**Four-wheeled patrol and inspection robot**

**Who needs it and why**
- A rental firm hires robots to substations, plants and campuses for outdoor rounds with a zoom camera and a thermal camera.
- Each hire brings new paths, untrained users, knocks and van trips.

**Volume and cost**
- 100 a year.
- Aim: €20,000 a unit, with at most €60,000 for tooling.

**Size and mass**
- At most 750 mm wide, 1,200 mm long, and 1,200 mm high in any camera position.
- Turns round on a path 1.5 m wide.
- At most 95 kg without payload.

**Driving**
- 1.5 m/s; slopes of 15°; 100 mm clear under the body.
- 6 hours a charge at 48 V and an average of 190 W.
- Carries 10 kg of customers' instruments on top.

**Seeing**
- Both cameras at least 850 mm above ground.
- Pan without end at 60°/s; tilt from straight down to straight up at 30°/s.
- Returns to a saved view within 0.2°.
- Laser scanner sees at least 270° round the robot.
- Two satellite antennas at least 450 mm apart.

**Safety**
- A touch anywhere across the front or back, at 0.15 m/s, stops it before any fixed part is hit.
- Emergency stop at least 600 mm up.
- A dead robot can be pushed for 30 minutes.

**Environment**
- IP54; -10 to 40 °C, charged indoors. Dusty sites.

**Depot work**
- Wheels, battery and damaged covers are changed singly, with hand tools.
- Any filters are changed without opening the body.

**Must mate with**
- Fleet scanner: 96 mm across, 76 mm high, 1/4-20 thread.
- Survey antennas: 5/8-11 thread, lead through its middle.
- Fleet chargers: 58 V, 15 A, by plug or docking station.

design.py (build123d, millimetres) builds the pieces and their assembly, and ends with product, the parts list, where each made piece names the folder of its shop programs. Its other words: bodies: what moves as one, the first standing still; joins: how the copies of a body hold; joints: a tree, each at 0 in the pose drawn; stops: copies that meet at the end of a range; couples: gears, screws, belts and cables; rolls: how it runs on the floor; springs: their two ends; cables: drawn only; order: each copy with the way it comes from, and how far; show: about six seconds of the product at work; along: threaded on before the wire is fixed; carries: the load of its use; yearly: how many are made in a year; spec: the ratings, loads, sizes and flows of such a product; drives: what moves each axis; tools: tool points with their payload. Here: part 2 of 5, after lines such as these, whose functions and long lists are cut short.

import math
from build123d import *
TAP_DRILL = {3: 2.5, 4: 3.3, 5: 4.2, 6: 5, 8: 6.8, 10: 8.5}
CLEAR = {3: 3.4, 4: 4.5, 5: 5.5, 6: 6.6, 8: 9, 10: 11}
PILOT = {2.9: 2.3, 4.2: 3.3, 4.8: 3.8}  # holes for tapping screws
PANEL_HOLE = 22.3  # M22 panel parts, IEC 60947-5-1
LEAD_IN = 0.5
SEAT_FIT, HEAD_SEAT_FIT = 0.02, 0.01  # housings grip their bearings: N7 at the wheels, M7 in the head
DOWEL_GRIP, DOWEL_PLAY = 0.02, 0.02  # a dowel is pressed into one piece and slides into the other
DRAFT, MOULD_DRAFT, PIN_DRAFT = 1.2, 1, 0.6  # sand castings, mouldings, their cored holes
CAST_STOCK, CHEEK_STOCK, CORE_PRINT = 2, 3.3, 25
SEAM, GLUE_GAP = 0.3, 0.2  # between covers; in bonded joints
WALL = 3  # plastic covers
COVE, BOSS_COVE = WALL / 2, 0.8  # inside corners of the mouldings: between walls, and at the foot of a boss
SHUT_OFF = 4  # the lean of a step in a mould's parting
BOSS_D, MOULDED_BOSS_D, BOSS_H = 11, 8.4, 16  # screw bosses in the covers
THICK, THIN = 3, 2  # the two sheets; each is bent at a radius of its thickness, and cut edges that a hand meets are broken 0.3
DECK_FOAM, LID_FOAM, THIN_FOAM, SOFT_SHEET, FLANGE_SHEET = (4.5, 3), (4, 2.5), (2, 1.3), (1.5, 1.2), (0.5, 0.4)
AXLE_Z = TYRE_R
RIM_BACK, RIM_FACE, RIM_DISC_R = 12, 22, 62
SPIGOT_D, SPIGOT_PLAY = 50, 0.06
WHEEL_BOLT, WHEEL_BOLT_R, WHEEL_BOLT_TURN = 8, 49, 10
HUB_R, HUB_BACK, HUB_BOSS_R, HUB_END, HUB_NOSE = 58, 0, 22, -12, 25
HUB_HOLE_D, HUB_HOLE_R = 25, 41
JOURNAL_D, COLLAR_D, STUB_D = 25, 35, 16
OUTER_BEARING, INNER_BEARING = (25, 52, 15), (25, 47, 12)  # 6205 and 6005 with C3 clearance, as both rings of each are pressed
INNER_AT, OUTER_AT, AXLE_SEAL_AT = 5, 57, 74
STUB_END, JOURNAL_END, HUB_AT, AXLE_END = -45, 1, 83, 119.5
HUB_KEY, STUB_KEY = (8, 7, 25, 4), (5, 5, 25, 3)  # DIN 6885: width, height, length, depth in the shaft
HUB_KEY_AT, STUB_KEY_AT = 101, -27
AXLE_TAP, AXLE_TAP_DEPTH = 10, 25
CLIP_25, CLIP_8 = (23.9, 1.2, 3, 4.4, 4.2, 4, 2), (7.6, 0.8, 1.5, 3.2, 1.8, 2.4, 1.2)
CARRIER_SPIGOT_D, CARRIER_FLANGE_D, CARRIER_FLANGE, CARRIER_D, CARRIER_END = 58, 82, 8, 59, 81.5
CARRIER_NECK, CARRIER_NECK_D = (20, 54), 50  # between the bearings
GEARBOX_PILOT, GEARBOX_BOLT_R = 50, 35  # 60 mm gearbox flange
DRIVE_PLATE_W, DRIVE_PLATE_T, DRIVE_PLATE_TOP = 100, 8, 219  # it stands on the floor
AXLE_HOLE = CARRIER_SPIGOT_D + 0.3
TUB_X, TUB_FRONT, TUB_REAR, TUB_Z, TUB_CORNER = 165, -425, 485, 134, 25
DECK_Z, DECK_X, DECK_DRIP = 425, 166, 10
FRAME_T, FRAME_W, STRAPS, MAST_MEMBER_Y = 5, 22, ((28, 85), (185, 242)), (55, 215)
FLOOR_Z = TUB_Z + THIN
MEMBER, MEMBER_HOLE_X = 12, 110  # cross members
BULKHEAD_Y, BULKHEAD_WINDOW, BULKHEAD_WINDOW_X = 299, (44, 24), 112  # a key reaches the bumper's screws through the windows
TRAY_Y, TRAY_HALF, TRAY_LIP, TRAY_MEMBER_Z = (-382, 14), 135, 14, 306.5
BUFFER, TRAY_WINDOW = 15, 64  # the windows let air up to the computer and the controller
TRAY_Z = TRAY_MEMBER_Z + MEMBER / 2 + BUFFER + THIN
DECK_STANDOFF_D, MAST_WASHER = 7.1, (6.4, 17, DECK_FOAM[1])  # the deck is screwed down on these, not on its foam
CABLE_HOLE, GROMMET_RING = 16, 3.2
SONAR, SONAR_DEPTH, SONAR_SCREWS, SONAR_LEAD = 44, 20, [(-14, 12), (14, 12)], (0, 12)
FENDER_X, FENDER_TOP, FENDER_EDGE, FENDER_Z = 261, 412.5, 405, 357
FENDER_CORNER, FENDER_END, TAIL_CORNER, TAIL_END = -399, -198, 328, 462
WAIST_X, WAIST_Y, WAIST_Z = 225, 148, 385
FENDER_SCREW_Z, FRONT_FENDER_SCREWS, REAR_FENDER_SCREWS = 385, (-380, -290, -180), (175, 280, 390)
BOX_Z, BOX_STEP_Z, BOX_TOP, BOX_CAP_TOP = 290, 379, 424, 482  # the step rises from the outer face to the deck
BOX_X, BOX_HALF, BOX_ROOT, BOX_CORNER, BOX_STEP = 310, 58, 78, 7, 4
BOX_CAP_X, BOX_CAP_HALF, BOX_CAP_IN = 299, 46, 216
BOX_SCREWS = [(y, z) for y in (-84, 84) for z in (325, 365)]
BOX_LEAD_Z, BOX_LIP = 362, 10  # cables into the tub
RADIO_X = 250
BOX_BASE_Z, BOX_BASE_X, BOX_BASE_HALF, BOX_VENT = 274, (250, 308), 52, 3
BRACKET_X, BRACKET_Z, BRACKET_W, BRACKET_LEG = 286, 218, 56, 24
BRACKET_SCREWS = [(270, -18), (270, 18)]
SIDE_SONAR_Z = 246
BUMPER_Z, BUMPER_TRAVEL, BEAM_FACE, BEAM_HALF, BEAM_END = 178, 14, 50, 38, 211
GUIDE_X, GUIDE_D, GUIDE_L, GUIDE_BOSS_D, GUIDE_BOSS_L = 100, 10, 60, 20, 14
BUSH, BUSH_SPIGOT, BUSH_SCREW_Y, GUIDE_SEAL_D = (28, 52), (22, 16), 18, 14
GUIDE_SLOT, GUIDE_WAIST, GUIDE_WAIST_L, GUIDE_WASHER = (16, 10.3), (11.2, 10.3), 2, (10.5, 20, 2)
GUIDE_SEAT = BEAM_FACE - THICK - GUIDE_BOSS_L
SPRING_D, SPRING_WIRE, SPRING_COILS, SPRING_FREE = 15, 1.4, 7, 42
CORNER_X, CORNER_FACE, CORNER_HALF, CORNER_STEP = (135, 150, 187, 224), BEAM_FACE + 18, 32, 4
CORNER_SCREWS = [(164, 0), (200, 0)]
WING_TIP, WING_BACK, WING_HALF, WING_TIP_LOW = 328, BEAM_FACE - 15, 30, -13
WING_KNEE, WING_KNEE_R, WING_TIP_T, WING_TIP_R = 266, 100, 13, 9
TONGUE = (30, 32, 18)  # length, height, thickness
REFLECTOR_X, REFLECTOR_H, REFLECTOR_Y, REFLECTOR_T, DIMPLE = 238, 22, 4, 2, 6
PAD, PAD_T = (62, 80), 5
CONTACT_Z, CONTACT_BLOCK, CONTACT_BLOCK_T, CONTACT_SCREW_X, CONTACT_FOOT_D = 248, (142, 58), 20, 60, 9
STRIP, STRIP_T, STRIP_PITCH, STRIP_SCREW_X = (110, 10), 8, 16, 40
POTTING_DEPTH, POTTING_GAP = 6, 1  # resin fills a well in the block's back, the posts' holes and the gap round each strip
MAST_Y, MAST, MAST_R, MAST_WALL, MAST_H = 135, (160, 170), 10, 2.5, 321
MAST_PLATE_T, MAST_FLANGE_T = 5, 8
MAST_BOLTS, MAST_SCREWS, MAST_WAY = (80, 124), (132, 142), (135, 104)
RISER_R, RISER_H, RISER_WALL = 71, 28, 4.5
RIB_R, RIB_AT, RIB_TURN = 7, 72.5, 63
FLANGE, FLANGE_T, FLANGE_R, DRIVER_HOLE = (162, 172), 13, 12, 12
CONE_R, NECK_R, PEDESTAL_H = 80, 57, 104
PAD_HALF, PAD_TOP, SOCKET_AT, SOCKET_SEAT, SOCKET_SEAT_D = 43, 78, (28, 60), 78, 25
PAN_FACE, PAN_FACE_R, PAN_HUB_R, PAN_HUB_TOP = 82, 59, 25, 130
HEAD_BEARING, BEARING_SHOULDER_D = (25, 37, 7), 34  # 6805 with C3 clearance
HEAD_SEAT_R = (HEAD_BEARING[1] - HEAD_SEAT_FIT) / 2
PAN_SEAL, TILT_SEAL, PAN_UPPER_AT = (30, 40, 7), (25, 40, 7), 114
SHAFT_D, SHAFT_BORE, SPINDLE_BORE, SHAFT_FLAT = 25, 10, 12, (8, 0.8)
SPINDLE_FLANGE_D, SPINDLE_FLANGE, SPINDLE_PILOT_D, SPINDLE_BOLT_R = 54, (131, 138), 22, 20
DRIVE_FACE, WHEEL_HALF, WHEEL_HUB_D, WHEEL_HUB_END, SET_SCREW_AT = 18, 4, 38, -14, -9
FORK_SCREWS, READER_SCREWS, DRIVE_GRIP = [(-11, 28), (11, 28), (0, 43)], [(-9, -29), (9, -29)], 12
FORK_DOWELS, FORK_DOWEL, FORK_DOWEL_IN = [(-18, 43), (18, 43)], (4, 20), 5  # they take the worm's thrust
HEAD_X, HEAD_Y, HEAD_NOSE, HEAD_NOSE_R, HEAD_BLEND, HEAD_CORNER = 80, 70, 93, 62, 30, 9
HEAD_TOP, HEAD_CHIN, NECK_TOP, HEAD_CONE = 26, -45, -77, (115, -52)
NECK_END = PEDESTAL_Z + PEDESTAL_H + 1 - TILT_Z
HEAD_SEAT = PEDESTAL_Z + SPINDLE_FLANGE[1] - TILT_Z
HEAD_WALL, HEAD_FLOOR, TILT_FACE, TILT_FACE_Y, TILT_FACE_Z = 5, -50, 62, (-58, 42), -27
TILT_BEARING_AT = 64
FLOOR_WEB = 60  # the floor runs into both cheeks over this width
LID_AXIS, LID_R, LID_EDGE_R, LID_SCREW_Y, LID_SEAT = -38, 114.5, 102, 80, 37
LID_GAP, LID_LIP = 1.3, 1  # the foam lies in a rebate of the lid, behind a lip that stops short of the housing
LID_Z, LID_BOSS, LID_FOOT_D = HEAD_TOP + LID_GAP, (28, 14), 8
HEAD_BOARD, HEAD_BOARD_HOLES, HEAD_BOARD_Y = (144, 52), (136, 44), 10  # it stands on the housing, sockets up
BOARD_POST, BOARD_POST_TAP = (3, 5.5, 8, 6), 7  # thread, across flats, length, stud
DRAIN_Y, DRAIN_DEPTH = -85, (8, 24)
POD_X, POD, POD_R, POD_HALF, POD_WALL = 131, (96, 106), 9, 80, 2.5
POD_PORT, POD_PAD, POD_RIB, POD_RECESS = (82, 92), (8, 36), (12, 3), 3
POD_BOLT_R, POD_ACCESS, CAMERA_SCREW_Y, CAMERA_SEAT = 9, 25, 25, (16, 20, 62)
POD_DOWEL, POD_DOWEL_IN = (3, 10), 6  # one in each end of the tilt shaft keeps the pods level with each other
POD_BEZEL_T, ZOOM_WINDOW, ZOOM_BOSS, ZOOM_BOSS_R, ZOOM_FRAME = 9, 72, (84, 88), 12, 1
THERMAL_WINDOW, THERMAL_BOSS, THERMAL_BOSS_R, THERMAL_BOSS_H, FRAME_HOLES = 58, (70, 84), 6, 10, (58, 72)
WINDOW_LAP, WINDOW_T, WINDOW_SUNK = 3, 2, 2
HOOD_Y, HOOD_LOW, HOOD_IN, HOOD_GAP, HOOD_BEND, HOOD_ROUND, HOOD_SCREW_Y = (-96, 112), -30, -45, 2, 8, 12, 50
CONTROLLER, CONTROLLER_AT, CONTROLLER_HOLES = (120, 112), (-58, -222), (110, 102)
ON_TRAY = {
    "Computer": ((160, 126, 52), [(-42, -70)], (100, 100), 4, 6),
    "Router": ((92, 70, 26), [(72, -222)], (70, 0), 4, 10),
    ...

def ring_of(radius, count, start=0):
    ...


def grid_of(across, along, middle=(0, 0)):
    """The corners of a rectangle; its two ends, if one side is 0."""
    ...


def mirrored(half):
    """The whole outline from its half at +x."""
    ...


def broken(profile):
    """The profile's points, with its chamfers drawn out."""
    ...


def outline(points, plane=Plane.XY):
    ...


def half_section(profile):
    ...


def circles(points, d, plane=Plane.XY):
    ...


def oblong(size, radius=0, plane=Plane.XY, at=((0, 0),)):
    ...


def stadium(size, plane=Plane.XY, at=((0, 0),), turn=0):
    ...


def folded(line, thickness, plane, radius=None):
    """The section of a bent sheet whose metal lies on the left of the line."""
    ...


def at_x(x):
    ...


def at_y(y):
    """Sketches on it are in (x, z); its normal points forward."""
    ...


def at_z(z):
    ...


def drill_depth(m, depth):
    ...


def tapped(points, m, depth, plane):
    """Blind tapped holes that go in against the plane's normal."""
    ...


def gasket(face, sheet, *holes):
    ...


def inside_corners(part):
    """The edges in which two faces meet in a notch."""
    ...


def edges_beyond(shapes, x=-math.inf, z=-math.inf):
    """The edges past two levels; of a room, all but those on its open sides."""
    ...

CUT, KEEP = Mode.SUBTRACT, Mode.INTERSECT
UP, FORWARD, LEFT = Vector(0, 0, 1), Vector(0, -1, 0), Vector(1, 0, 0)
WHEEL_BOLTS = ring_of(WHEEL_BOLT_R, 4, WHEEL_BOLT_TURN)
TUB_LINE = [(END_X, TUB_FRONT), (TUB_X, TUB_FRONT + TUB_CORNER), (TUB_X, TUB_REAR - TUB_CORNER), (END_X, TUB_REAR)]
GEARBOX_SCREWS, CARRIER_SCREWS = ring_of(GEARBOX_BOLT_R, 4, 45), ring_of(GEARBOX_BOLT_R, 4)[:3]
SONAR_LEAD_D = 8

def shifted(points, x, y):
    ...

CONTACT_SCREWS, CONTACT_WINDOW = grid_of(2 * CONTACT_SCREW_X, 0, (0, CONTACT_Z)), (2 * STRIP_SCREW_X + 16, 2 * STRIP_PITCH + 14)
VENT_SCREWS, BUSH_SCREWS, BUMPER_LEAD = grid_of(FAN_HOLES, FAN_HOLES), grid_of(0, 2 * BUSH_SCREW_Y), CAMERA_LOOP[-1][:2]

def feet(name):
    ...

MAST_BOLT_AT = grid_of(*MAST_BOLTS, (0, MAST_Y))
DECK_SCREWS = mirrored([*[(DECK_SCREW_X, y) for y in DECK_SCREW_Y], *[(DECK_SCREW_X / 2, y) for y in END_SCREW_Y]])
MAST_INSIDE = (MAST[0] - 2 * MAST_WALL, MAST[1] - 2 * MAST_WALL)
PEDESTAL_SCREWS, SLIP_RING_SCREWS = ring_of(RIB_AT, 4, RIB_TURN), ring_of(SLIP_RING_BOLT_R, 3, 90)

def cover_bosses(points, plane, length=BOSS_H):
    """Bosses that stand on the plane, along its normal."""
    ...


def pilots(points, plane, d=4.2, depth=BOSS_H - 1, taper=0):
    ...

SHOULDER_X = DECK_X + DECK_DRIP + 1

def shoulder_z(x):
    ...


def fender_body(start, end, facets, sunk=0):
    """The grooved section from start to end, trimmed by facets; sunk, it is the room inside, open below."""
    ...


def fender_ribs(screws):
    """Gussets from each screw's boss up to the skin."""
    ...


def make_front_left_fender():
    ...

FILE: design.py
def make_rear_left_fender():
    facets = [((FENDER_X, TAIL_CORNER, 0), (FENDER_X, TAIL_CORNER, 1), (SHOULDER_X, TAIL_END, 0))]
    screws = [(y, FENDER_SCREW_Z) for y in REAR_FENDER_SCREWS]
    with BuildPart() as fender:
        add(fender_body(WAIST_Y + SEAM, TAIL_END, facets))
        add(fender_body(WAIST_Y + SEAM, TAIL_END, facets, WALL), mode=CUT)
        add([cover_bosses(screws, at_x(TUB_X)), fender_ribs(screws)])
        add(pilots(screws, at_x(TUB_X)), mode=CUT)
    return fender.part


def make_front_right_fender():
    with BuildPart() as fender:
        mirror(make_front_left_fender(), Plane.YZ)
    return fender.part


def make_rear_right_fender():
    with BuildPart() as fender:
        mirror(make_rear_left_fender(), Plane.YZ)
    return fender.part


LEAN = math.tan(math.radians(MOULD_DRAFT))


def box_plan(z, sunk=0, root=TUB_X):
    """The side box seen from above."""
    x, half = BOX_X - sunk, BOX_HALF - sunk
    flare = (BOX_ROOT - BOX_HALF) / (BOX_X - BOX_CORNER - TUB_X)
    side = [(root, sunk - BOX_ROOT + flare * (root - TUB_X)), (x - BOX_CORNER, -half), (x, BOX_CORNER - half)]
    return outline([*side, *[(u, -v) for u, v in reversed(side)]], at_z(z))


def box_tier(step, sunk, top, fall):
    """Its top falls by so much for each millimetre outward."""
    with BuildPart() as tier:
        extrude(box_plan(BOX_Z, step + sunk), top - BOX_Z, dir=UP)
        if fall:
            split(bisect_by=Plane((TUB_X, 0, top), z_dir=(fall, 0, 1)), keep=Keep.BOTTOM)
        if sunk:
            fillet(edges_beyond(tier, TUB_X, BOX_Z), COVE)
    return tier.part


def box_body(sunk=0):
    """Two tiers, and the waist that meets the fenders; sunk, it is the room inside, open below and to the tub."""
    out, low, top, end = WAIST_X - sunk, WAIST_Z + sunk, FENDER_TOP - sunk, WAIST_Y - sunk
    lean = (out - TUB_X) * LEAN
    section = [(TUB_X, low - lean), (out, low), (out, shoulder_z(out) - sunk), (SHOULDER_X, top), (TUB_X, top + sunk / 10)]
    with BuildPart() as body:
        extrude(outline(section, Plane.XZ), WAIST_Y, both=True)
        extrude(outline([(TUB_X, -end), (out, lean - end), (out, end - lean), (TUB_X, end)]), DECK_Z, dir=UP, mode=KEEP)
        if sunk:
            fillet(edges_beyond(body, TUB_X), COVE)
        add(box_tier(0, sunk, FENDER_TOP - 1.2 * sunk, (FENDER_TOP - BOX_STEP_Z) / (BOX_X - TUB_X)))
        add(box_tier(BOX_STEP, sunk, FENDER_TOP - 0.8 * sunk, math.tan(math.radians(PIN_DRAFT)) if sunk else 0))
        if not sunk:  # the waist's top runs out flush with the upper tier, and leaves no room for a cove
            fillet(inside_corners(body.part).filter_by_position(Axis.Z, BOX_Z, FENDER_EDGE), COVE)
    return body.part


def make_side_box():
    """Moulded toward the tub, with a slide above and one below."""
    with BuildPart() as box:
        add(box_body())
        for y, z in BOX_SCREWS:
            extrude(circles([(y, z)], MOULDED_BOSS_D, at_x(TUB_X)), BOSS_H + 1, taper=MOULD_DRAFT)
            extrude(oblong((9, 2.4), 0, at_x(TUB_X), [(y - math.copysign(6.5, y), z)]), BOSS_H - 2, taper=MOULD_DRAFT)
        add(box_body(WALL), mode=CUT)
        add(pilots(BOX_SCREWS, at_x(TUB_X), taper=PIN_DRAFT), mode=CUT)
        extrude(circles([(RADIO_X, 0)], CABLE_HOLE, at_z(FENDER_TOP)), -2 * WALL, taper=MOULD_DRAFT, mode=CUT)
    return box.part


def box_hood(sunk=0):
    top, foot = BOX_CAP_TOP - sunk, SHOULDER_X + sunk
    side = [(SHOULDER_X, FENDER_TOP), (BOX_X, FENDER_TOP), (BOX_X, top), (BOX_CAP_IN + sunk, top), (BOX_CAP_IN - 14 + sunk, BOX_TOP + 7 - sunk, 16), (SHOULDER_X, BOX_TOP + 6 - sunk)]
    flank = [(foot + 0.5, BOX_STEP + 2.5 - BOX_ROOT + sunk), (BOX_CAP_X + 0.5 - sunk, sunk - BOX_CAP_HALF - 0.5, 5 - sunk / 2)]
    with BuildPart() as hood:
        extrude(outline([*flank, *[(p[0], -p[1], *p[2:]) for p in reversed(flank)]], at_z(FENDER_TOP)), top - FENDER_TOP + 1, dir=UP, taper=MOULD_DRAFT)
        extrude(outline(side, Plane.XZ), BOX_ROOT, both=True, mode=KEEP)
        if sunk:
            fillet(edges_beyond(hood, z=FENDER_TOP), COVE)
    return hood.part


def box_cap_body(sunk=0):
    """The hood over the radio antenna, on its plinth; sunk, it is the room inside, open below."""
    plan, high = box_plan(FENDER_TOP, BOX_STEP + sunk, SHOULDER_X + sunk), BOX_TOP - FENDER_TOP - sunk
    with BuildPart() as body:
        if sunk:
            extrude(plan, high, dir=UP, taper=MOULD_DRAFT)
            fillet(edges_beyond(body, z=FENDER_TOP), COVE)
            add(box_hood(sunk))
        else:  # the cove at the hood's foot runs out over the plinth's edge
            extrude(oblong((4 * BOX_X, 4 * BOX_ROOT), 0, at_z(FENDER_TOP)), high)
            add(box_hood())
            fillet(inside_corners(body.part), COVE)
            extrude(plan, BOX_CAP_TOP - FENDER_TOP, dir=UP, taper=MOULD_DRAFT, mode=KEEP)
    return body.part


def make_side_box_cap():
    with BuildPart() as cap:
        add(box_cap_body())
        add(box_cap_body(WALL), mode=CUT)
    return cap.part


GAS_SCREWS = feet("Gas sensor")


def make_side_box_base():
    (near, far), top = BOX_BASE_X, BOX_Z - WALL
    size, middle = (far - near, 2 * BOX_BASE_HALF), [((near + far) / 2, 0)]
    with BuildPart() as base:
        extrude(box_plan(BOX_Z, WALL + GLUE_GAP, TUB_X + SEAM), BOX_LIP, dir=UP)  # the lip that is bonded into the box
        extrude(box_plan(BOX_Z, WALL + GLUE_GAP + THIN), BOX_LIP, dir=UP, mode=CUT)
        extrude(box_plan(top, 1, TUB_X + SEAM), WALL, dir=UP)
        extrude(oblong(size, 3, at_z(BOX_BASE_Z), middle), top - BOX_BASE_Z)
        extrude(oblong([v - 4 * WALL for v in size], 1, at_z(BOX_BASE_Z + WALL), middle), BOX_Z - BOX_BASE_Z, mode=CUT)
        vents = [(near + 12 + 8 * k, (BOX_BASE_Z + top) / 2 + 1) for k in range(5)]
        extrude(oblong((BOX_VENT, 8), 0, Plane.XZ, vents), BOX_BASE_HALF, both=True, mode=CUT)
        add(cover_bosses(BRACKET_SCREWS, at_z(BOX_BASE_Z)))
        add(pilots(BRACKET_SCREWS, at_z(BOX_BASE_Z)), mode=CUT)
        extrude(circles(GAS_SCREWS, CLEAR[4], at_z(top)), WALL, mode=CUT)
        extrude(circles([(BRACKET_SCREWS[0][0], 0)], SONAR_LEAD_D, at_z(BOX_BASE_Z)), WALL, mode=CUT)
    return base.part


BRACKET_LINE = [(BRACKET_X + BRACKET_LEG, BRACKET_Z + THICK), (BRACKET_X, BRACKET_Z + THICK), (BRACKET_X, BOX_BASE_Z), (BRACKET_X - BRACKET_LEG, BOX_BASE_Z)]


def make_sonar_bracket():
    with BuildPart() as bracket:
        extrude(folded(BRACKET_LINE, THICK, Plane.XZ), BRACKET_W / 2, both=True)
        for points, d in ((SONAR_SCREWS, CLEAR[3]), ([SONAR_LEAD], SONAR_LEAD_D)):
            extrude(circles(shifted(points, 0, SIDE_SONAR_Z), d, at_x(BRACKET_X)), -THICK, mode=CUT)
        extrude(circles(BRACKET_SCREWS, CLEAR[4], at_z(BOX_BASE_Z)), -THICK, mode=CUT)
        extrude(circles([(BRACKET_SCREWS[0][0], 0)], SONAR_LEAD_D, at_z(BOX_BASE_Z)), -THICK, mode=CUT)
    return bracket.part


# ==== Bumpers
BEAM_LINE, BEAM_BEND = mirrored([(BEAM_HALF, BUMPER_TRAVEL + THICK), (BEAM_HALF, BEAM_FACE)]), THICK + 1


def make_bumper_beam():
    with BuildPart() as beam:
        extrude(folded(BEAM_LINE, THICK, Plane.YZ, BEAM_BEND), BEAM_END, both=True)
        extrude(circles([(0, 0)], PANEL_HOLE, at_z(BEAM_FACE)), -THICK, mode=CUT)
        extrude(circles(mirrored(CORNER_SCREWS), CLEAR[4], at_z(BEAM_FACE)), -THICK, mode=CUT)
    return beam.part


def make_bumper_pad():
    with BuildPart() as pad:
        extrude(oblong(PAD, 3), PAD_T)
        chamfer(pad.edges().group_by(Axis.Z)[-1], 2)
        extrude(circles([(0, 0)], PANEL_HOLE), PAD_T, mode=CUT)
    return pad.part


WING_ROOT, WING_FACE = CORNER_X[-1], CORNER_FACE - CORNER_STEP
TONGUE_AT = [(0, (WING_BACK + WING_FACE) / 2)]


TONGUE_LOW, CORNER_LOW, SHUT_OFF_LEAN = TONGUE_AT[0][1] - TONGUE[2] / 2, WING_BACK - 5, math.tan(math.radians(SHUT_OFF))
CORNER_WRAP = [(BEAM_END + SEAM + (BEAM_FACE - CORNER_LOW) * SHUT_OFF_LEAN, CORNER_LOW), (BEAM_END + SEAM, BEAM_FACE)]


def corner_body(sunk=0):
    """It lies on the beam's face and wraps its end; sunk, it is the room inside, open behind."""
    foot, crest, step, end = CORNER_X
    wrap = CORNER_WRAP if not sunk else [(foot + sunk, CORNER_LOW)]
    plan = [(foot + sunk, BEAM_FACE), *[(foot, BEAM_FACE + 2.4)] * (not sunk), (crest + 0.7 * sunk, CORNER_FACE - sunk), (step - sunk / 2, CORNER_FACE - sunk), (step + 2 - sunk / 2, WING_FACE - sunk),
            (end - sunk - (WING_FACE - CORNER_LOW) * LEAN, WING_FACE - sunk), (end - sunk, CORNER_LOW), *wrap]
    side = [*[(BEAM_HALF - sunk + (BEAM_FACE - z) * LEAN, z) for z in (CORNER_LOW, BEAM_FACE + 8)], (CORNER_HALF - sunk, CORNER_FACE)]
    with BuildPart() as body:
        extrude(outline(plan, Plane.XZ), BEAM_HALF + 1, both=True)
        extrude(outline(mirrored(side), Plane.YZ), end, dir=LEFT, mode=KEEP)
        fillet(edges_beyond(body, z=CORNER_LOW) if sunk else inside_corners(body.part).group_by(Axis.Z)[-1], COVE)
    return body.part


def tongue_section(x, sunk=0):
    half, top = TONGUE[1] / 2 - sunk, TONGUE_LOW + TONGUE[2] - sunk
    return outline(mirrored([(half, TONGUE_LOW), (half + (TONGUE_LOW - top) * LEAN, top, 4 - 0.7 * sunk)]), at_x(x))


def tongue_body(sunk=0):
    """Its sloping tip leads the wing on."""
    start, tip = WING_ROOT - WALL - 1 - sunk, WING_ROOT + TONGUE[0] - sunk
    with BuildPart() as body:
        extrude(tongue_section(start, sunk), TONGUE[0] + 10, dir=LEFT)
        split(bisect_by=Plane((tip, 0, TONGUE_LOW), z_dir=(1, 0, 0.1)), keep=Keep.BOTTOM)
        if sunk:
            fillet(edges_beyond(body, WING_ROOT + TONGUE[0] / 2, TONGUE_LOW), COVE)
    return body.part


def tongue_step():
    """The notch in the end wall behind the tongue, where the mould's core steps up to it."""
    half = TONGUE[1] / 2 + COVE
    with BuildPart() as step:
        extrude(outline(mirrored([(half + (TONGUE_LOW - CORNER_LOW) * SHUT_OFF_LEAN, CORNER_LOW), (half, TONGUE_LOW)]), at_x(WING_ROOT - WALL - 1)), TONGUE[0] + 10, dir=LEFT)
        split(bisect_by=Plane((WING_ROOT + TONGUE[0], 0, TONGUE_LOW), z_dir=(1, 0, 0.1)), keep=Keep.BOTTOM)
    return step.part


def corner_outside():
    with BuildPart() as outside:
        add(corner_body())
        add(tongue_step(), mode=CUT)
        add(tongue_body())
        fillet(edges_beyond(inside_corners(outside.part), WING_ROOT - 1, TONGUE_LOW), COVE)
    return outside.part


def make_bumper_corner():
    with BuildPart() as corner:
        add(corner_outside())
        add([corner_body(WALL), tongue_body(WALL)], mode=CUT)
        for screw, face in zip(CORNER_SCREWS, (CORNER_FACE, WING_FACE)):
            extrude(circles([screw], MOULDED_BOSS_D - 0.6, at_z(BEAM_FACE)), face - BEAM_FACE - 1, taper=-MOULD_DRAFT)
            fillet(corner.edges().filter_by(GeomType.CIRCLE).filter_by(lambda edge: edge.is_closed).sort_by_distance((*screw, face))[0], BOSS_COVE)
            add(pilots([screw], at_z(BEAM_FACE), depth=face - BEAM_FACE - WALL, taper=PIN_DRAFT), mode=CUT)
    return corner.part


def wing_plan():
    """Its face sweeps back from the knee to the tip."""
    return outline([(WING_ROOT, WING_BACK), (WING_TIP, WING_BACK), (WING_TIP, WING_BACK + WING_TIP_T, WING_TIP_R), (WING_KNEE, WING_FACE, WING_KNEE_R), (WING_ROOT, WING_FACE)], Plane.XZ)


def wing_body():
    with BuildPart() as body:
        extrude(wing_plan(), WING_HALF, both=True)
        extrude(outline([(WING_ROOT, -WING_HALF), (WING_TIP, WING_TIP_LOW), (WING_TIP, WING_HALF - 2), (WING_ROOT, WING_HALF)]), CORNER_FACE, dir=UP, mode=KEEP)
    return body.part


def wing_room():
    """The socket for the tongue, and the hollow beyond it that lets the wing give."""
    deep = WING_ROOT + TONGUE[0] + 1
    with BuildPart() as room:
        extrude(tongue_section(WING_ROOT), deep - WING_ROOT, dir=LEFT)
        loft([tongue_section(WING_ROOT, -COVE), tongue_section(WING_ROOT + COVE)])  # its mouth clears the cove at the tongue's root
        loft([oblong([v - 2 for v in TONGUE[1:]], 4, at_x(deep), TONGUE_AT), oblong((20, 7), 3, at_x(WING_TIP - 18), [(5, TONGUE_AT[0][1] - 4.5)])])
    return room.part


def make_left_wing():
    with BuildPart() as wing:
        add(wing_body())
        add(wing_room(), mode=CUT)
    return wing.part


def make_right_wing():
    with BuildPart() as wing:
        mirror(make_left_wing(), Plane.YZ)
    return wing.part


def make_reflector():
    with BuildSketch(Plane.XZ) as band:
        offset(Plane.XZ.to_local_coords(wing_plan()), REFLECTOR_T)
        add(Plane.XZ.to_local_coords(wing_plan()), mode=CUT)
        add(outline([(REFLECTOR_X, WING_BACK + 2), (2 * WING_TIP, WING_BACK + 2), (2 * WING_TIP, 2 * WING_FACE), (REFLECTOR_X, 2 * WING_FACE)]), mode=KEEP)
    face = max(Wire.combine([edge for edge in band.sketch.edges() if abs(edge.length - REFLECTOR_T) > 0.01]), key=lambda line: line.length)
    count = int(face.length // DIMPLE)
    with BuildPart() as strip:
        extrude(band.sketch, REFLECTOR_H / 2, both=True)
        with BuildSketch(*[Plane(face @ share, x_dir=face % share, z_dir=(face % share).cross(FORWARD)) for share in ((k + 0.5) / count for k in range(count))]):
            with GridLocations(0, DIMPLE, 1, 3):
                Rectangle(DIMPLE / 2, DIMPLE / 2, rotation=45)
        extrude(amount=REFLECTOR_T / 2, both=True, mode=CUT)
    return strip.part


# ==== Head
SLOPE = math.tan(math.radians(DRAFT))


def pedestal_core():
    """The room inside, with stock on its ceiling, on a print below the foot."""
    low, room_r, knee, ceiling = -CAST_STOCK, RISER_R - RISER_WALL + 0.2, PAN_FACE - 16, PAN_FACE - CAST_STOCK
    with BuildPart() as core:
        revolve(half_section([(0, low - CORE_PRINT), (room_r - 2, low - CORE_PRINT), (room_r, low), (room_r - (knee - low) * SLOPE, knee), (PAN_FACE_R + 1.5, ceiling), (0, ceiling)]), Axis.Z)
    return core.part


def pedestal_outside():
    """As it leaves the sand, with stock on the foot, the top and the hub."""
    low, top, hub_top, shoulder = -CAST_STOCK, RISER_H + FLANGE_T, PAN_HUB_TOP + CAST_STOCK, PEDESTAL_H + CAST_STOCK
    cone_top = NECK_R - (CONE_R - NECK_R) * CAST_STOCK / (PEDESTAL_H - top)
    with BuildPart() as casting:
        extrude(oblong(FLANGE, FLANGE_R, at_z(RISER_H)), FLANGE_T, taper=DRAFT)
        extrude(circles([(0, 0)], 2 * RISER_R, at_z(RISER_H)), low - RISER_H, taper=DRAFT)
        extrude(circles(PEDESTAL_SCREWS, 2 * RIB_R, at_z(RISER_H)), low - RISER_H, taper=DRAFT)
        revolve(half_section([(0, top), (CONE_R, top), (cone_top, shoulder), (PAN_HUB_R + CAST_STOCK + 1, shoulder), (PAN_HUB_R + CAST_STOCK, hub_top), (0, hub_top)]), Axis.Z)
        extrude(oblong((2 * PAD_HALF, 36), 4, at_z(top), [(0, 18 - CONE_R - 1)]), PAD_TOP - top, taper=DRAFT)
    return casting.part


PAN_BORE = [(0, PAN_FACE), (HEAD_SEAT_R + LEAD_IN, PAN_FACE), (HEAD_SEAT_R, PAN_FACE + LEAD_IN),
            (HEAD_SEAT_R, PAN_FACE + HEAD_BEARING[2]), (BEARING_SHOULDER_D / 2, PAN_FACE + HEAD_BEARING[2]),
            (BEARING_SHOULDER_D / 2, PAN_UPPER_AT), (HEAD_SEAT_R, PAN_UPPER_AT), (HEAD_SEAT_R, PAN_HUB_TOP - PAN_SEAL[2], LEAD_IN),
            (PAN_SEAL[1] / 2, PAN_HUB_TOP - PAN_SEAL[2]), (PAN_SEAL[1] / 2, PAN_HUB_TOP - LEAD_IN), (PAN_SEAL[1] / 2 + LEAD_IN, PAN_HUB_TOP), (0, PAN_HUB_TOP)]
DRIVE_HOLES = ((FORK_SCREWS, CLEAR[4], 8), (READER_SCREWS, CLEAR[3], 6.5))  # places, hole, counterbore
KEY_HOLE_Z = PAN_FACE - DRIVE_FACE + SET_SCREW_AT
PEDESTAL_TAP_DEPTH, KEY_HOLE, KEY_HOLE_DEPTH, SOCKET_THREAD, SOCKET_DEPTH = 14, 6, 20, (16, 1.5), 35


def make_pedestal():
    over = PAN_HUB_TOP + 2 * CAST_STOCK
    with BuildPart() as pedestal:
        add(pedestal_outside())
        add(pedestal_core(), mode=CUT)
        split(bisect_by=Plane.XY)
        revolve(half_section([(0, PAN_HUB_TOP), (PAN_HUB_R, PAN_HUB_TOP), (PAN_HUB_R, PEDESTAL_H), (CONE_R, PEDESTAL_H), (CONE_R, over), (0, over)]), Axis.Z, mode=CUT)
        extrude(circles([(0, 0)], 2 * PAN_FACE_R), PAN_FACE, mode=CUT)
        revolve(half_section(PAN_BORE), Axis.Z, mode=CUT)
        for points, d, head in DRIVE_HOLES:
            extrude(circles(points, d, at_z(PAN_FACE)), DRIVE_GRIP, mode=CUT)
            extrude(circles(points, head, at_z(PEDESTAL_H)), PAN_FACE + DRIVE_GRIP - PEDESTAL_H, mode=CUT)
        extrude(circles(FORK_DOWELS, FORK_DOWEL[0] - DOWEL_GRIP, at_z(PAN_FACE)), PEDESTAL_H - PAN_FACE, mode=CUT)
        extrude(circles(PEDESTAL_SCREWS, 5), PEDESTAL_TAP_DEPTH, mode=CUT)
        extrude(circles(PEDESTAL_SCREWS, TAP_DRILL[5]), drill_depth(5, PEDESTAL_TAP_DEPTH), mode=CUT)
        extrude(circles(grid_of(*MAST_SCREWS), DRIVER_HOLE, at_z(RISER_H)), FLANGE_T, mode=CUT)
        extrude(circles([SOCKET_AT], SOCKET_SEAT_D, at_y(-SOCKET_SEAT)), 5, mode=CUT)
        extrude(circles([SOCKET_AT], SOCKET_THREAD[0], at_y(-SOCKET_SEAT)), -SOCKET_DEPTH, mode=CUT)
        extrude(circles([(0, KEY_HOLE_Z)], KEY_HOLE, at_x(-CONE_R)), KEY_HOLE_DEPTH, mode=CUT)  # lets a key reach the pan wheel's set screw
    return pedestal.part


def head_plan(z, half_x, sunk=0):
    """The head seen from above: flat cheeks, and a round nose at each end."""
    with BuildSketch(at_z(z)) as plan:
        RectangleRounded(2 * (half_x - sunk), 2 * (HEAD_Y - sunk), HEAD_CORNER - sunk)
        with GridLocations(0, 2 * (HEAD_NOSE - HEAD_NOSE_R), 1, 2):
            Circle(HEAD_NOSE_R - sunk)
        blends = [v for v in plan.vertices() if abs(abs(v.Y) - HEAD_Y + sunk) < 0.01 and abs(v.X) < HEAD_NOSE_R]
        fillet(blends, HEAD_BLEND + sunk)
    return plan.sketch


def head_underside(lift=0):
    """All that lies above the cone and the two chins."""
    top, chin = 2 * HEAD_TOP, (HEAD_CHIN - NECK_TOP) / (HEAD_NOSE - NECK_R)
    side = [(NECK_R, NECK_TOP + 1.3 * lift), (HEAD_CONE[0], NECK_TOP + 1.3 * lift + chin * (HEAD_CONE[0] - NECK_R)), (HEAD_CONE[0], top)]
    with BuildPart() as body:
        revolve(half_section([(0, NECK_TOP + 1.1 * lift), (NECK_R + 0.5, NECK_TOP + 1.1 * lift), (HEAD_CONE[0], HEAD_CONE[1] + 1.1 * lift), (HEAD_CONE[0], top), (0, top)]), Axis.Z)
        extrude(outline(mirrored([(p[0] + 1, p[1]) for p in side]), Plane.YZ), HEAD_CONE[0], both=True, mode=KEEP)
    return body.part


LID_SCREWS, HEAD_BOARD_SCREWS = grid_of(0, 2 * LID_SCREW_Y), grid_of(*HEAD_BOARD_HOLES, (0, HEAD_BOARD_Y))
SKIRT_R = NECK_R - HEAD_WALL


def lid_bosses(z):
    return stadium(LID_BOSS, at_z(z), grid_of(0, 2 * LID_SCREW_Y + LID_BOSS[0] - LID_BOSS[1]), 90)


def head_core():
    """The room inside, with stock on the pads, hanging from a print above it."""
    top = HEAD_TOP + CAST_STOCK
    deep = top - NECK_TOP
    with BuildPart() as room:
        extrude(head_plan(top, HEAD_X + 0.5, HEAD_WALL), -deep, taper=DRAFT)
        add(head_underside(HEAD_WALL), mode=KEEP)
        extrude(circles([(0, 0)], 2 * NECK_R - 1, at_z(HEAD_FLOOR + 1)), NECK_TOP - HEAD_FLOOR, taper=-DRAFT, mode=CUT)
        extrude(oblong((2 * HEAD_X, FLOOR_WEB), 0, at_z(HEAD_FLOOR + 1)), NECK_TOP - HEAD_FLOOR, taper=-DRAFT, mode=CUT)
        for side, (start, end) in ((1, (-HEAD_Y, TILT_FACE_Y[1] + 2)), (-1, (-26, TILT_FACE_Y[1] - 4))):
            pad = oblong((30, end - start), 4, at_z(top), [(side * (TILT_FACE - 1.6 + 15), (start + end) / 2)])
            extrude(pad, -deep, taper=-DRAFT, mode=CUT)
        extrude(lid_bosses(top), -deep, taper=-DRAFT, mode=CUT)
        extrude(oblong((80, 110), 20, at_z(top)), CORE_PRINT, taper=5)
    return room.part


def head_outside():
    """As it leaves the sand, with stock on the top, the cheeks and the seat below."""
    top = HEAD_TOP + CAST_STOCK
    with BuildPart() as casting:
        extrude(head_plan(top, HEAD_X + CHEEK_STOCK), NECK_TOP - top, taper=DRAFT)
        add(head_underside(), mode=KEEP)
        extrude(circles([(0, 0)], 2 * NECK_R, at_z(NECK_TOP)), NECK_END - CAST_STOCK - NECK_TOP, taper=DRAFT)
        extrude(circles([(0, 0)], 2 * SKIRT_R, at_z(NECK_END - CAST_STOCK)), HEAD_SEAT - NECK_END + 0.5, taper=DRAFT, mode=CUT)
    return casting.part


TILT_BORE = [(0, TILT_FACE - 4), (BEARING_SHOULDER_D / 2, TILT_FACE - 4), (BEARING_SHOULDER_D / 2, TILT_BEARING_AT), (HEAD_SEAT_R, TILT_BEARING_AT),
             (HEAD_SEAT_R, HEAD_X - TILT_SEAL[2], LEAD_IN), (TILT_SEAL[1] / 2, HEAD_X - TILT_SEAL[2]), (TILT_SEAL[1] / 2, HEAD_X - LEAD_IN),
             (TILT_SEAL[1] / 2 + LEAD_IN, HEAD_X), (0, HEAD_X)]
SPINDLE_SCREWS, SPOT_FACE_D, HEAD_SEAT_D, LID_TAP_DEPTH, TILT_FACE_R = ring_of(SPINDLE_BOLT_R, 4, 45), 10, 60, 12, 8.5
DRAIN = Plane((0, DRAIN_Y, NECK_TOP + (HEAD_CHIN - NECK_TOP) * (-DRAIN_Y - NECK_R - 1) / (HEAD_NOSE - NECK_R)), z_dir=(0, NECK_TOP - HEAD_CHIN, NECK_R - HEAD_NOSE))


def on_cheek(points):
    """Places on the tilt drive's face, as (y, z) of the head."""
    return [(-y, x) for x, y in points]


def tilt_face_pocket():
    start, end = TILT_FACE_Y
    return oblong((20, end - start), TILT_FACE_R, at_z(TILT_FACE_Z), [(TILT_FACE - 10, (start + end) / 2)])

def make_head_housing():
    with BuildPart() as housing:
        add(head_outside())
        add(head_core(), mode=CUT)
        extrude(oblong((2 * HEAD_X, 4 * HEAD_Y), 0, at_z(NECK_END)), HEAD_TOP - NECK_END, mode=KEEP)
        extrude(tilt_face_pocket(), HEAD_TOP - TILT_FACE_Z, mode=CUT)
        extrude(circles([(0, 0)], HEAD_SEAT_D, at_z(HEAD_SEAT)), -5, mode=CUT)
        extrude(circles([(0, 0)], SPINDLE_PILOT_D, at_z(HEAD_SEAT)), 10, mode=CUT)
        extrude(circles(SPINDLE_SCREWS, CLEAR[5], at_z(HEAD_SEAT)), 10, mode=CUT)
        extrude(circles(SPINDLE_SCREWS, SPOT_FACE_D, at_z(HEAD_FLOOR)), 5, mode=CUT)
        for side in (1, -1):
            revolve(outline([(side * x, r) for r, x in broken(TILT_BORE)]), Axis.X, mode=CUT)
        for points, d, head in DRIVE_HOLES:
            extrude(circles(on_cheek(points), d, at_x(TILT_FACE)), DRIVE_GRIP, mode=CUT)
            extrude(circles(on_cheek(points), head, at_x(HEAD_X)), TILT_FACE + DRIVE_GRIP - HEAD_X, mode=CUT)
        extrude(circles(on_cheek(FORK_DOWELS), FORK_DOWEL[0] - DOWEL_GRIP, at_x(TILT_FACE)), HEAD_X - TILT_FACE, mode=CUT)
        add([tapped(LID_SCREWS, 4, LID_TAP_DEPTH, at_z(HEAD_TOP)), tapped(HEAD_BOARD_SCREWS, BOARD_POST[0], BOARD_POST_TAP, at_z(HEAD_TOP))], mode=CUT)
        extrude(circles([(0, 0)], 4, DRAIN), -DRAIN_DEPTH[0], mode=CUT)
        extrude(circles([(0, 0)], TAP_DRILL[4], DRAIN), -DRAIN_DEPTH[1], mode=CUT)
    return housing.part


def lid_body(sunk=0):
    with BuildPart() as body:
        with BuildSketch(at_z(LID_AXIS)):
            with BuildLine():
                crown = ThreePointArc((-HEAD_X - 1, LID_EDGE_R - sunk), (0, LID_R - sunk), (HEAD_X + 1, LID_EDGE_R - sunk))
                Polyline(crown @ 0, (-HEAD_X - 1, 0), (HEAD_X + 1, 0), crown @ 1)
            make_face()
        revolve(axis=Axis((0, 0, LID_AXIS), LEFT), revolution_arc=180)
        extrude(head_plan(LID_Z, HEAD_X, sunk), LID_R, dir=UP, mode=KEEP)
    return body.part


def make_head_lid():
    with BuildPart() as inside:
        extrude(lid_bosses(LID_Z), LID_R)
        add(lid_body(1), mode=KEEP)
    with BuildPart() as lid:
        add(lid_body())
        add(lid_body(WALL + 1), mode=CUT)
        add(inside.part)
        extrude(head_plan(HEAD_TOP, HEAD_X, LID_LIP), LID_FOAM[1], dir=UP, mode=CUT)
        extrude(circles(LID_SCREWS, LID_FOOT_D, at_z(HEAD_TOP)), LID_FOAM[1])  # feet that stand on the housing, through the foam
        extrude(circles(LID_SCREWS, CLEAR[4], at_z(HEAD_TOP)), LID_R, mode=CUT)
        extrude(circles(LID_SCREWS, 8, at_z(LID_SEAT)), LID_R, mode=CUT)
    return lid.part


# The pod is drawn as the left one, about its own middle; turned round, it is the right one.
POD_PORTS, POD_BOLTS = grid_of(*POD_PORT), ring_of(POD_BOLT_R, 4, 45)
CAMERA_SCREWS, HOOD_SCREWS, POD_TAP_DEPTH, HOOD_TAP_DEPTH = grid_of(0, 2 * CAMERA_SCREW_Y), grid_of(0, 2 * HOOD_SCREW_Y), 10, 5
POD_TOP, POD_SEAT_D = POD[1] / 2 + POD_RIB[1], SHAFT_D + 0.1


def pod_section(plane=Plane.XY):
    """The extrusion: solid corners for the screws, a pad for the tilt shaft and a rib for the hood."""
    with BuildSketch(plane) as section:
        RectangleRounded(*POD, POD_R)
        RectangleRounded(POD[0] - 2 * POD_WALL, POD[1] - 2 * POD_WALL, POD_R - POD_WALL, mode=CUT)
        with Locations(*POD_PORTS):
            Circle(5)
        with Locations(((POD_PAD[0] - POD[0]) / 2, 0)):
            Rectangle(*POD_PAD)
        with Locations((0, POD[1] / 2 - 1)):
            Rectangle(POD_RIB[0], 2 * POD_RIB[1] + 2)
    return section.sketch


def make_pod():
    inner = at_x(-POD[0] / 2)
    with BuildPart() as pod:
        extrude(pod_section(Plane.XZ), POD_HALF, both=True)
        for end in (at_y(-POD_HALF), Plane((0, POD_HALF, 0), x_dir=LEFT, z_dir=-FORWARD)):
            add(tapped(POD_PORTS, 3, POD_TAP_DEPTH, end), mode=CUT)
        extrude(circles([(0, 0)], POD_SEAT_D, inner), POD_RECESS, mode=CUT)
        extrude(circles([(0, 0)], SHAFT_BORE, inner), POD_PAD[0], mode=CUT)
        extrude(circles(POD_BOLTS, CLEAR[3], inner), POD_PAD[0], mode=CUT)
        extrude(circles([(0, POD_BOLT_R)], POD_DOWEL[0] + DOWEL_PLAY, inner), POD_PAD[0], mode=CUT)
        extrude(circles([(0, 0)], POD_ACCESS, at_x(POD[0] / 2)), -POD_WALL, mode=CUT)
        extrude(circles(CAMERA_SCREWS, CLEAR[3], at_z(-POD[1] / 2)), POD_WALL, mode=CUT)
        add(tapped(HOOD_SCREWS, 3, HOOD_TAP_DEPTH, at_z(POD_TOP)), mode=CUT)
    return pod.part


POD_SCREW_SEAT, POD_SCREW_POCKET = 5, 6.5
FRAME_SCREWS, FRAME_SCREW_SEAT, FRAME_TAP_DEPTH, WINDOW_FRAME_T = grid_of(*FRAME_HOLES), 4.2, 5.5, THERMAL_BOSS_H - SOFT_SHEET[1]
# Outline, its corners, thickness, screws, their seats, window
ZOOM_BEZEL, THERMAL_BEZEL = ((POD, POD_R, POD_BEZEL_T, POD_PORTS, POD_SCREW_SEAT, window) for window in (ZOOM_WINDOW, THERMAL_WINDOW))
WINDOW_FRAME = (THERMAL_BOSS, THERMAL_BOSS_R, WINDOW_FRAME_T, FRAME_SCREWS, FRAME_SCREW_SEAT, THERMAL_WINDOW)


def window_plate(size, corner, thickness, screws, seat, window):
    with BuildPart() as plate:
        extrude(oblong(size, corner), thickness)
        extrude(circles([(0, 0)], window), thickness, mode=CUT)
        extrude(circles(screws, CLEAR[3]), thickness, mode=CUT)
        extrude(circles(screws, POD_SCREW_POCKET, at_z(seat)), thickness, mode=CUT)
    return plate.part


def window_seat(window):
    """A window is bonded in from behind."""
    return window + 2 * (WINDOW_LAP + GLUE_GAP)


def make_zoom_bezel():
    with BuildPart() as bezel:
        add(window_plate(*ZOOM_BEZEL))
        extrude(oblong(ZOOM_BOSS, ZOOM_BOSS_R, at_z(POD_BEZEL_T)), ZOOM_FRAME)
        extrude(circles([(0, 0)], ZOOM_WINDOW), POD_BEZEL_T + ZOOM_FRAME, mode=CUT)
        extrude(circles([(0, 0)], window_seat(ZOOM_WINDOW)), POD_BEZEL_T + ZOOM_FRAME - WINDOW_SUNK, mode=CUT)
    return bezel.part


def make_thermal_bezel():
    with BuildPart() as bezel:
        add(window_plate(*THERMAL_BEZEL))
        add(tapped(FRAME_SCREWS, 3, FRAME_TAP_DEPTH, at_z(POD_BEZEL_T)), mode=CUT)
    return bezel.part


def make_window_frame():
    """It carries the germanium window, and is screwed on the thermal bezel."""
    with BuildPart() as frame:
        add(window_plate(*WINDOW_FRAME))
        extrude(circles([(0, 0)], window_seat(THERMAL_WINDOW)), WINDOW_FRAME_T - WINDOW_SUNK, mode=CUT)
    return frame.part


def make_frame_gasket():
    return gasket(oblong(THERMAL_BOSS, THERMAL_BOSS_R), SOFT_SHEET, circles([(0, 0)], window_seat(THERMAL_WINDOW)), circles(FRAME_SCREWS, CLEAR[3]))


def make_pod_cover():
    with BuildPart() as cover:
        extrude(oblong(POD, POD_R), THICK)
        extrude(circles(POD_PORTS, CLEAR[3]), THICK, mode=CUT)
    return cover.part


HOOD_CORNER = (POD[0] / 2 + HOOD_GAP + THIN, POD_TOP + THIN)
HOOD_LINE = [(HOOD_CORNER[0], HOOD_LOW), HOOD_CORNER, (HOOD_IN, HOOD_CORNER[1])]


def make_left_hood():
    (out, top), (front, rear) = HOOD_CORNER, HOOD_Y
    with BuildPart() as hood:
        extrude(folded(HOOD_LINE, THIN, at_y(front), HOOD_BEND), rear - front, dir=-FORWARD)
        extrude(outline([(front, HOOD_LOW, HOOD_ROUND), (rear, HOOD_LOW, HOOD_ROUND), (rear, top), (front, top)], Plane.YZ), out, both=True, mode=KEEP)
        extrude(outline([(HOOD_IN, front, HOOD_ROUND), (out, front), (out, rear), (HOOD_IN, rear, HOOD_ROUND)]), top, both=True, mode=KEEP)
        extrude(circles(HOOD_SCREWS, CLEAR[3], at_z(top)), -THIN, mode=CUT)
    return hood.part


def make_right_hood():
    with BuildPart() as hood:
        mirror(make_left_hood(), Plane.YZ)
    return hood.part


# ==== Inside the tub
HUB_OUT = [(HUB_BOSS_R, HUB_END, LEAD_IN), (HUB_BOSS_R, HUB_BACK), (HUB_R, HUB_BACK, LEAD_IN), (HUB_R, RIM_BACK, LEAD_IN),
           ((SPIGOT_D - SPIGOT_PLAY) / 2, RIM_BACK), ((SPIGOT_D - SPIGOT_PLAY) / 2, HUB_NOSE, 1)]
HUB_IN = [(JOURNAL_D / 2, HUB_NOSE), (JOURNAL_D / 2, HUB_END, 0.8)]
HUB_HOLES = ring_of(HUB_HOLE_R, 4, WHEEL_BOLT_TURN + 45)
HUB_KEYWAY = JOURNAL_D / 2 + HUB_KEY[1] - HUB_KEY[3] + 0.3


def make_hub():
    with BuildPart() as hub:
        revolve(half_section(HUB_OUT + HUB_IN), Axis.Z)
        extrude(oblong((HUB_KEYWAY, HUB_KEY[0]), 0, at_z(HUB_END), [(HUB_KEYWAY / 2, 0)]), HUB_NOSE - HUB_END, mode=CUT)
        extrude(circles(WHEEL_BOLTS, WHEEL_BOLT, at_z(HUB_BACK)), RIM_BACK - HUB_BACK, mode=CUT)
        extrude(circles(HUB_HOLES, HUB_HOLE_D, at_z(HUB_BACK)), RIM_BACK - HUB_BACK, mode=CUT)
    return hub.part


OUTER_END = OUTER_AT + OUTER_BEARING[2]
SLIP_FIT, BEARING_FIT, CLIP_SLOT = 0.03, 0.01, 0.1


def axle_profile(stock=0):
    """With stock, the journals and the seal's collar as they leave the lathe."""
    journal, seat, stub = JOURNAL_D / 2 + BEARING_FIT / 2 + stock, (JOURNAL_D - SLIP_FIT) / 2, (STUB_D - SLIP_FIT) / 2
    waist, step, collar = JOURNAL_D / 2 - 0.2, JOURNAL_D / 2 + 3, COLLAR_D / 2 + stock
    return [(0, STUB_END), (stub, STUB_END, 1), (stub, JOURNAL_END), (waist, JOURNAL_END, LEAD_IN), (waist, INNER_AT - 1), (journal, INNER_AT), (journal, OUTER_END), (step, OUTER_END),
            (step, OUTER_END + 1), (collar, OUTER_END + 1, 1 + stock), (collar, HUB_AT, LEAD_IN + stock), (seat, HUB_AT), (seat, AXLE_END, 1), (0, AXLE_END)]


def clip_slot(clip, z, seat=0):
    """The flanks of the groove for a circlip that lies from z upward; a loaded one is seated on the upper (1) or lower (-1) flank."""
    low = z - CLIP_SLOT * (1 + seat) / 2
    return low, low + clip[1] + CLIP_SLOT


def clip_groove(clip, shaft_d, z, seat=0):
    low, high = clip_slot(clip, z, seat)
    with BuildPart() as groove:
        revolve(half_section([(clip[0] / 2, low), (shaft_d, low), (shaft_d, high), (clip[0] / 2, high)]), Axis.Z)
    return groove.part


AXLE_KEYS = ((HUB_KEY, HUB_KEY_AT, JOURNAL_D), (STUB_KEY, STUB_KEY_AT, STUB_D))
AXLE_CLIP_AT = INNER_AT - CLIP_25[1] - CLIP_SLOT / 2


def make_axle():
    with BuildPart() as axle:
        revolve(half_section(axle_profile()), Axis.Z)
        add(clip_groove(CLIP_25, JOURNAL_D, AXLE_CLIP_AT), mode=CUT)
        for (width, _, length, depth), z, d in AXLE_KEYS:
            extrude(stadium((length, width), at_x(d / 2 - depth), [(0, z)], 90), depth, mode=CUT)
        add(tapped([(0, 0)], AXLE_TAP, AXLE_TAP_DEPTH, at_z(AXLE_END)), mode=CUT)
    return axle.part


PLATE_AT = -THICK - DRIVE_PLATE_T
CARRIER_START = PLATE_AT + 0.5
CARRIER_OUT = [(CARRIER_SPIGOT_D / 2, CARRIER_START, 1), (CARRIER_SPIGOT_D / 2, FLANGE_SHEET[1]), (CARRIER_FLANGE_D / 2, FLANGE_SHEET[1]),
               (CARRIER_FLANGE_D / 2, CARRIER_FLANGE, 1), (CARRIER_D / 2, CARRIER_FLANGE), (CARRIER_D / 2, CARRIER_END, 1)]
OUTER_SEAT_R, INNER_SEAT_R, CARRIER_WAIST_R = (OUTER_BEARING[1] - SEAT_FIT) / 2, (INNER_BEARING[1] - SEAT_FIT) / 2, 21.5
CARRIER_IN = [(OUTER_SEAT_R, CARRIER_END, 1), (OUTER_SEAT_R, OUTER_AT), (CARRIER_WAIST_R, OUTER_AT), (CARRIER_WAIST_R, INNER_AT + INNER_BEARING[2]),
              (INNER_SEAT_R, INNER_AT + INNER_BEARING[2]), (INNER_SEAT_R, -4, LEAD_IN), (GEARBOX_PILOT / 2, -4), (GEARBOX_PILOT / 2, CARRIER_START, LEAD_IN)]


def make_bearing_housing():
    with BuildPart() as housing:
        revolve(half_section(CARRIER_OUT + CARRIER_IN), Axis.Z)
        low, high = CARRIER_NECK
        revolve(half_section([(CARRIER_NECK_D / 2, low), (CARRIER_D, low), (CARRIER_D, high), (CARRIER_NECK_D / 2, high)]), Axis.Z, mode=CUT)
        extrude(circles(GEARBOX_SCREWS + CARRIER_SCREWS, CLEAR[5]), CARRIER_FLANGE, mode=CUT)
    return housing.part


def make_housing_gasket():
    return gasket(circles([(0, 0)], CARRIER_FLANGE_D), FLANGE_SHEET, circles([(0, 0)], AXLE_HOLE), circles(GEARBOX_SCREWS + CARRIER_SCREWS, CLEAR[5]))


def make_drive_plate():
    with BuildPart() as plate:
        extrude(outline(mirrored([(DRIVE_PLATE_W / 2, FLOOR_Z - AXLE_Z), (DRIVE_PLATE_W / 2, DRIVE_PLATE_TOP - AXLE_Z, 8)])), DRIVE_PLATE_T, dir=UP)
        for points, d in (([(0, 0)], AXLE_HOLE), (GEARBOX_SCREWS, CLEAR[5]), (CARRIER_SCREWS, 5)):
            extrude(circles(points, d), DRIVE_PLATE_T, mode=CUT)
    return plate.part


def make_axle_bulkhead():
    """Its y is the height over the ground."""
    with BuildPart() as bulkhead:
        extrude(outline(mirrored([(TUB_X + PLATE_AT, FLOOR_Z), (TUB_X + PLATE_AT, DRIVE_PLATE_TOP)])), THICK, dir=UP)
        extrude(stadium(BULKHEAD_WINDOW, at=grid_of(2 * BULKHEAD_WINDOW_X, 0, (0, BUMPER_Z))), THICK, mode=CUT)
    return bulkhead.part


MEMBER_HALF = TUB_X - THICK


def make_cross_member():
    with BuildPart() as member:
        Box(2 * MEMBER_HALF, MEMBER, MEMBER)
        extrude(circles(grid_of(2 * MEMBER_HOLE_X, 0), 4), MEMBER, both=True, mode=CUT)
    return member.part


CLINCH_M6 = (8.7, 0.9, 11, 4)  # shank, its length, body, its height


def frame_face():
    """The rim of the tub, with two straps under the mast."""
    edges = [TUB_FRONT + FRAME_W, *STRAPS[0], *STRAPS[1], TUB_REAR - FRAME_W]
    with BuildSketch() as frame:
        add(outline(mirrored(TUB_LINE)))
        for start, end in zip(edges[::2], edges[1::2]):
            add(oblong((2 * (TUB_X - FRAME_W), end - start), 12, at=[(0, (start + end) / 2)]), mode=CUT)
    return frame.sketch


def make_top_frame():
    with BuildPart() as frame:
        extrude(frame_face(), FRAME_T, dir=UP)
        extrude(circles(DECK_SCREWS, DECK_STANDOFF_D), FRAME_T, mode=CUT)
        extrude(circles(MAST_BOLT_AT, CLINCH_M6[0]), FRAME_T, mode=CUT)
    return frame.part


def make_deck_gasket():
    return gasket(frame_face(), DECK_FOAM, circles(DECK_SCREWS, DECK_STANDOFF_D + SEAM), circles(MAST_BOLT_AT, MAST_WASHER[1] + SEAM))


TRAY_SCREWS = [(x, y) for y in TRAY_Y for x in (-MEMBER_HOLE_X, MEMBER_HOLE_X)]
CONTROLLER_SCREWS = grid_of(*CONTROLLER_HOLES, CONTROLLER_AT)
STANDOFF_D, TRAY_LINE = 4.2, mirrored([(TRAY_HALF, TRAY_Z - TRAY_LIP), (TRAY_HALF, TRAY_Z)])


def make_tray():
    with BuildPart() as tray:
        extrude(folded(TRAY_LINE, THIN, at_y(TRAY_Y[0] - 11)), TRAY_Y[1] - TRAY_Y[0] + 22, dir=-FORWARD)
        for points, d in ((TRAY_SCREWS, CLEAR[4]), (CONTROLLER_SCREWS, STANDOFF_D), *[(feet(name), CLEAR[4]) for name in ON_TRAY]):
            extrude(circles(points, d, at_z(TRAY_Z)), -THIN, mode=CUT)
        extrude(oblong((TRAY_WINDOW, TRAY_WINDOW), 8, at_z(TRAY_Z), [CONTROLLER_AT, *ON_TRAY["Computer"][1]]), -THIN, mode=CUT)
    return tray.part


def mast_flange(holes, d):
    with BuildPart() as flange:
        extrude(oblong(MAST_INSIDE, MAST_R - MAST_WALL), MAST_FLANGE_T)
        extrude(oblong(MAST_WAY if d > 5 else (MAST_SCREWS[0] - 18, MAST_SCREWS[1] + 2), 12), MAST_FLANGE_T, mode=CUT)
        extrude(circles(holes, d), MAST_FLANGE_T, mode=CUT)
    return flange.part


def make_mast_foot():
    return mast_flange(grid_of(*MAST_BOLTS), CLEAR[6])


def make_mast_ring():
    return mast_flange(grid_of(*MAST_SCREWS), 5)


GASKET_BAND, GASKET_PAD_D = 4, 20


def make_mast_gasket():
    with BuildSketch() as window:
        RectangleRounded(*[v - 2 * GASKET_BAND for v in MAST], MAST_R - GASKET_BAND)
        add(oblong((2 * GASKET_PAD_D, 2 * GASKET_PAD_D), GASKET_PAD_D / 2, at=grid_of(*[v + GASKET_PAD_D for v in MAST_SCREWS])), mode=CUT)
    return gasket(oblong(MAST, MAST_R), SOFT_SHEET, window.sketch, circles(grid_of(*MAST_SCREWS), CLEAR[5]))


def make_pedestal_gasket():
    with BuildSketch() as foot:
        Circle(RISER_R - 0.5)
        add(circles(PEDESTAL_SCREWS, 2 * RIB_R - 1))
    return gasket(foot.sketch, SOFT_SHEET, circles([(0, 0)], 2 * (RISER_R - RISER_WALL - 1)), circles(PEDESTAL_SCREWS, CLEAR[5]))


def make_sonar_gasket():
    return gasket(oblong((SONAR, SONAR), 4), SOFT_SHEET, oblong((SONAR - 2 * GASKET_BAND, SONAR / 2), 2, at=[(0, GASKET_BAND - SONAR / 4)]),
                  circles(SONAR_SCREWS, CLEAR[3]), circles([SONAR_LEAD], SONAR_LEAD_D))


GUIDE_THREAD = 8
GUIDE_BOSS = [(GUIDE_THREAD / 2, 0), (GUIDE_BOSS_D / 2, 0, LEAD_IN), (GUIDE_BOSS_D / 2, GUIDE_BOSS_L, LEAD_IN), (GUIDE_THREAD / 2, GUIDE_BOSS_L)]
BUSH_END, BUSH_FACE = GUIDE_SEAT - GUIDE_L, -THIN - SOFT_SHEET[1]
GUIDE_SEAL_AT, BUSH_PILOT_DEPTH = BUSH_END + THIN_FOAM[1], 15


def make_guide_boss():
    with BuildPart() as boss:
        revolve(half_section(GUIDE_BOSS), Axis.Z)
    return boss.part


def make_guide_bush():
    """It is screwed to the inside of the wall; its spigot passes the wall and takes the side loads."""
    with BuildPart() as bush:
        extrude(oblong(BUSH, 3, at_z(BUSH_END)), BUSH_FACE - BUSH_END)
        extrude(stadium(BUSH_SPIGOT), BUSH_FACE)
        extrude(stadium(GUIDE_SLOT), GUIDE_SEAL_AT + GUIDE_WAIST_L, mode=CUT)
        extrude(stadium(GUIDE_WAIST), BUSH_END, mode=CUT)
        extrude(circles([(0, 0)], GUIDE_SEAL_D, at_z(BUSH_END)), THIN_FOAM[1], mode=CUT)
        extrude(circles(BUSH_SCREWS, PILOT[4.2], at_z(BUSH_FACE)), -BUSH_PILOT_DEPTH, mode=CUT)
    return bush.part


def make_guide_gasket():
    return gasket(oblong(BUSH, 3), SOFT_SHEET, stadium([v + SEAM for v in BUSH_SPIGOT]), circles(BUSH_SCREWS, CLEAR[4]))


def make_bumper_spring():
    with BuildPart() as spring:
        extrude(circles([(0, 0)], SPRING_D), GUIDE_SEAT - GUIDE_WASHER[2])
        extrude(circles([(0, 0)], SPRING_D - 2 * SPRING_WIRE), GUIDE_SEAT, mode=CUT)
    return spring.part


STRIP_AT, CONTACT_FEET = CONTACT_BLOCK_T - STRIP_T + 1, shifted(CONTACT_SCREWS, 0, -CONTACT_Z)
STRIP_ROWS, STRIP_POCKET, WELL_FLOOR = [(0, k * STRIP_PITCH) for k in (-1, 0, 1)], [v + 2 * POTTING_GAP for v in STRIP], THIN_FOAM[1] + POTTING_DEPTH
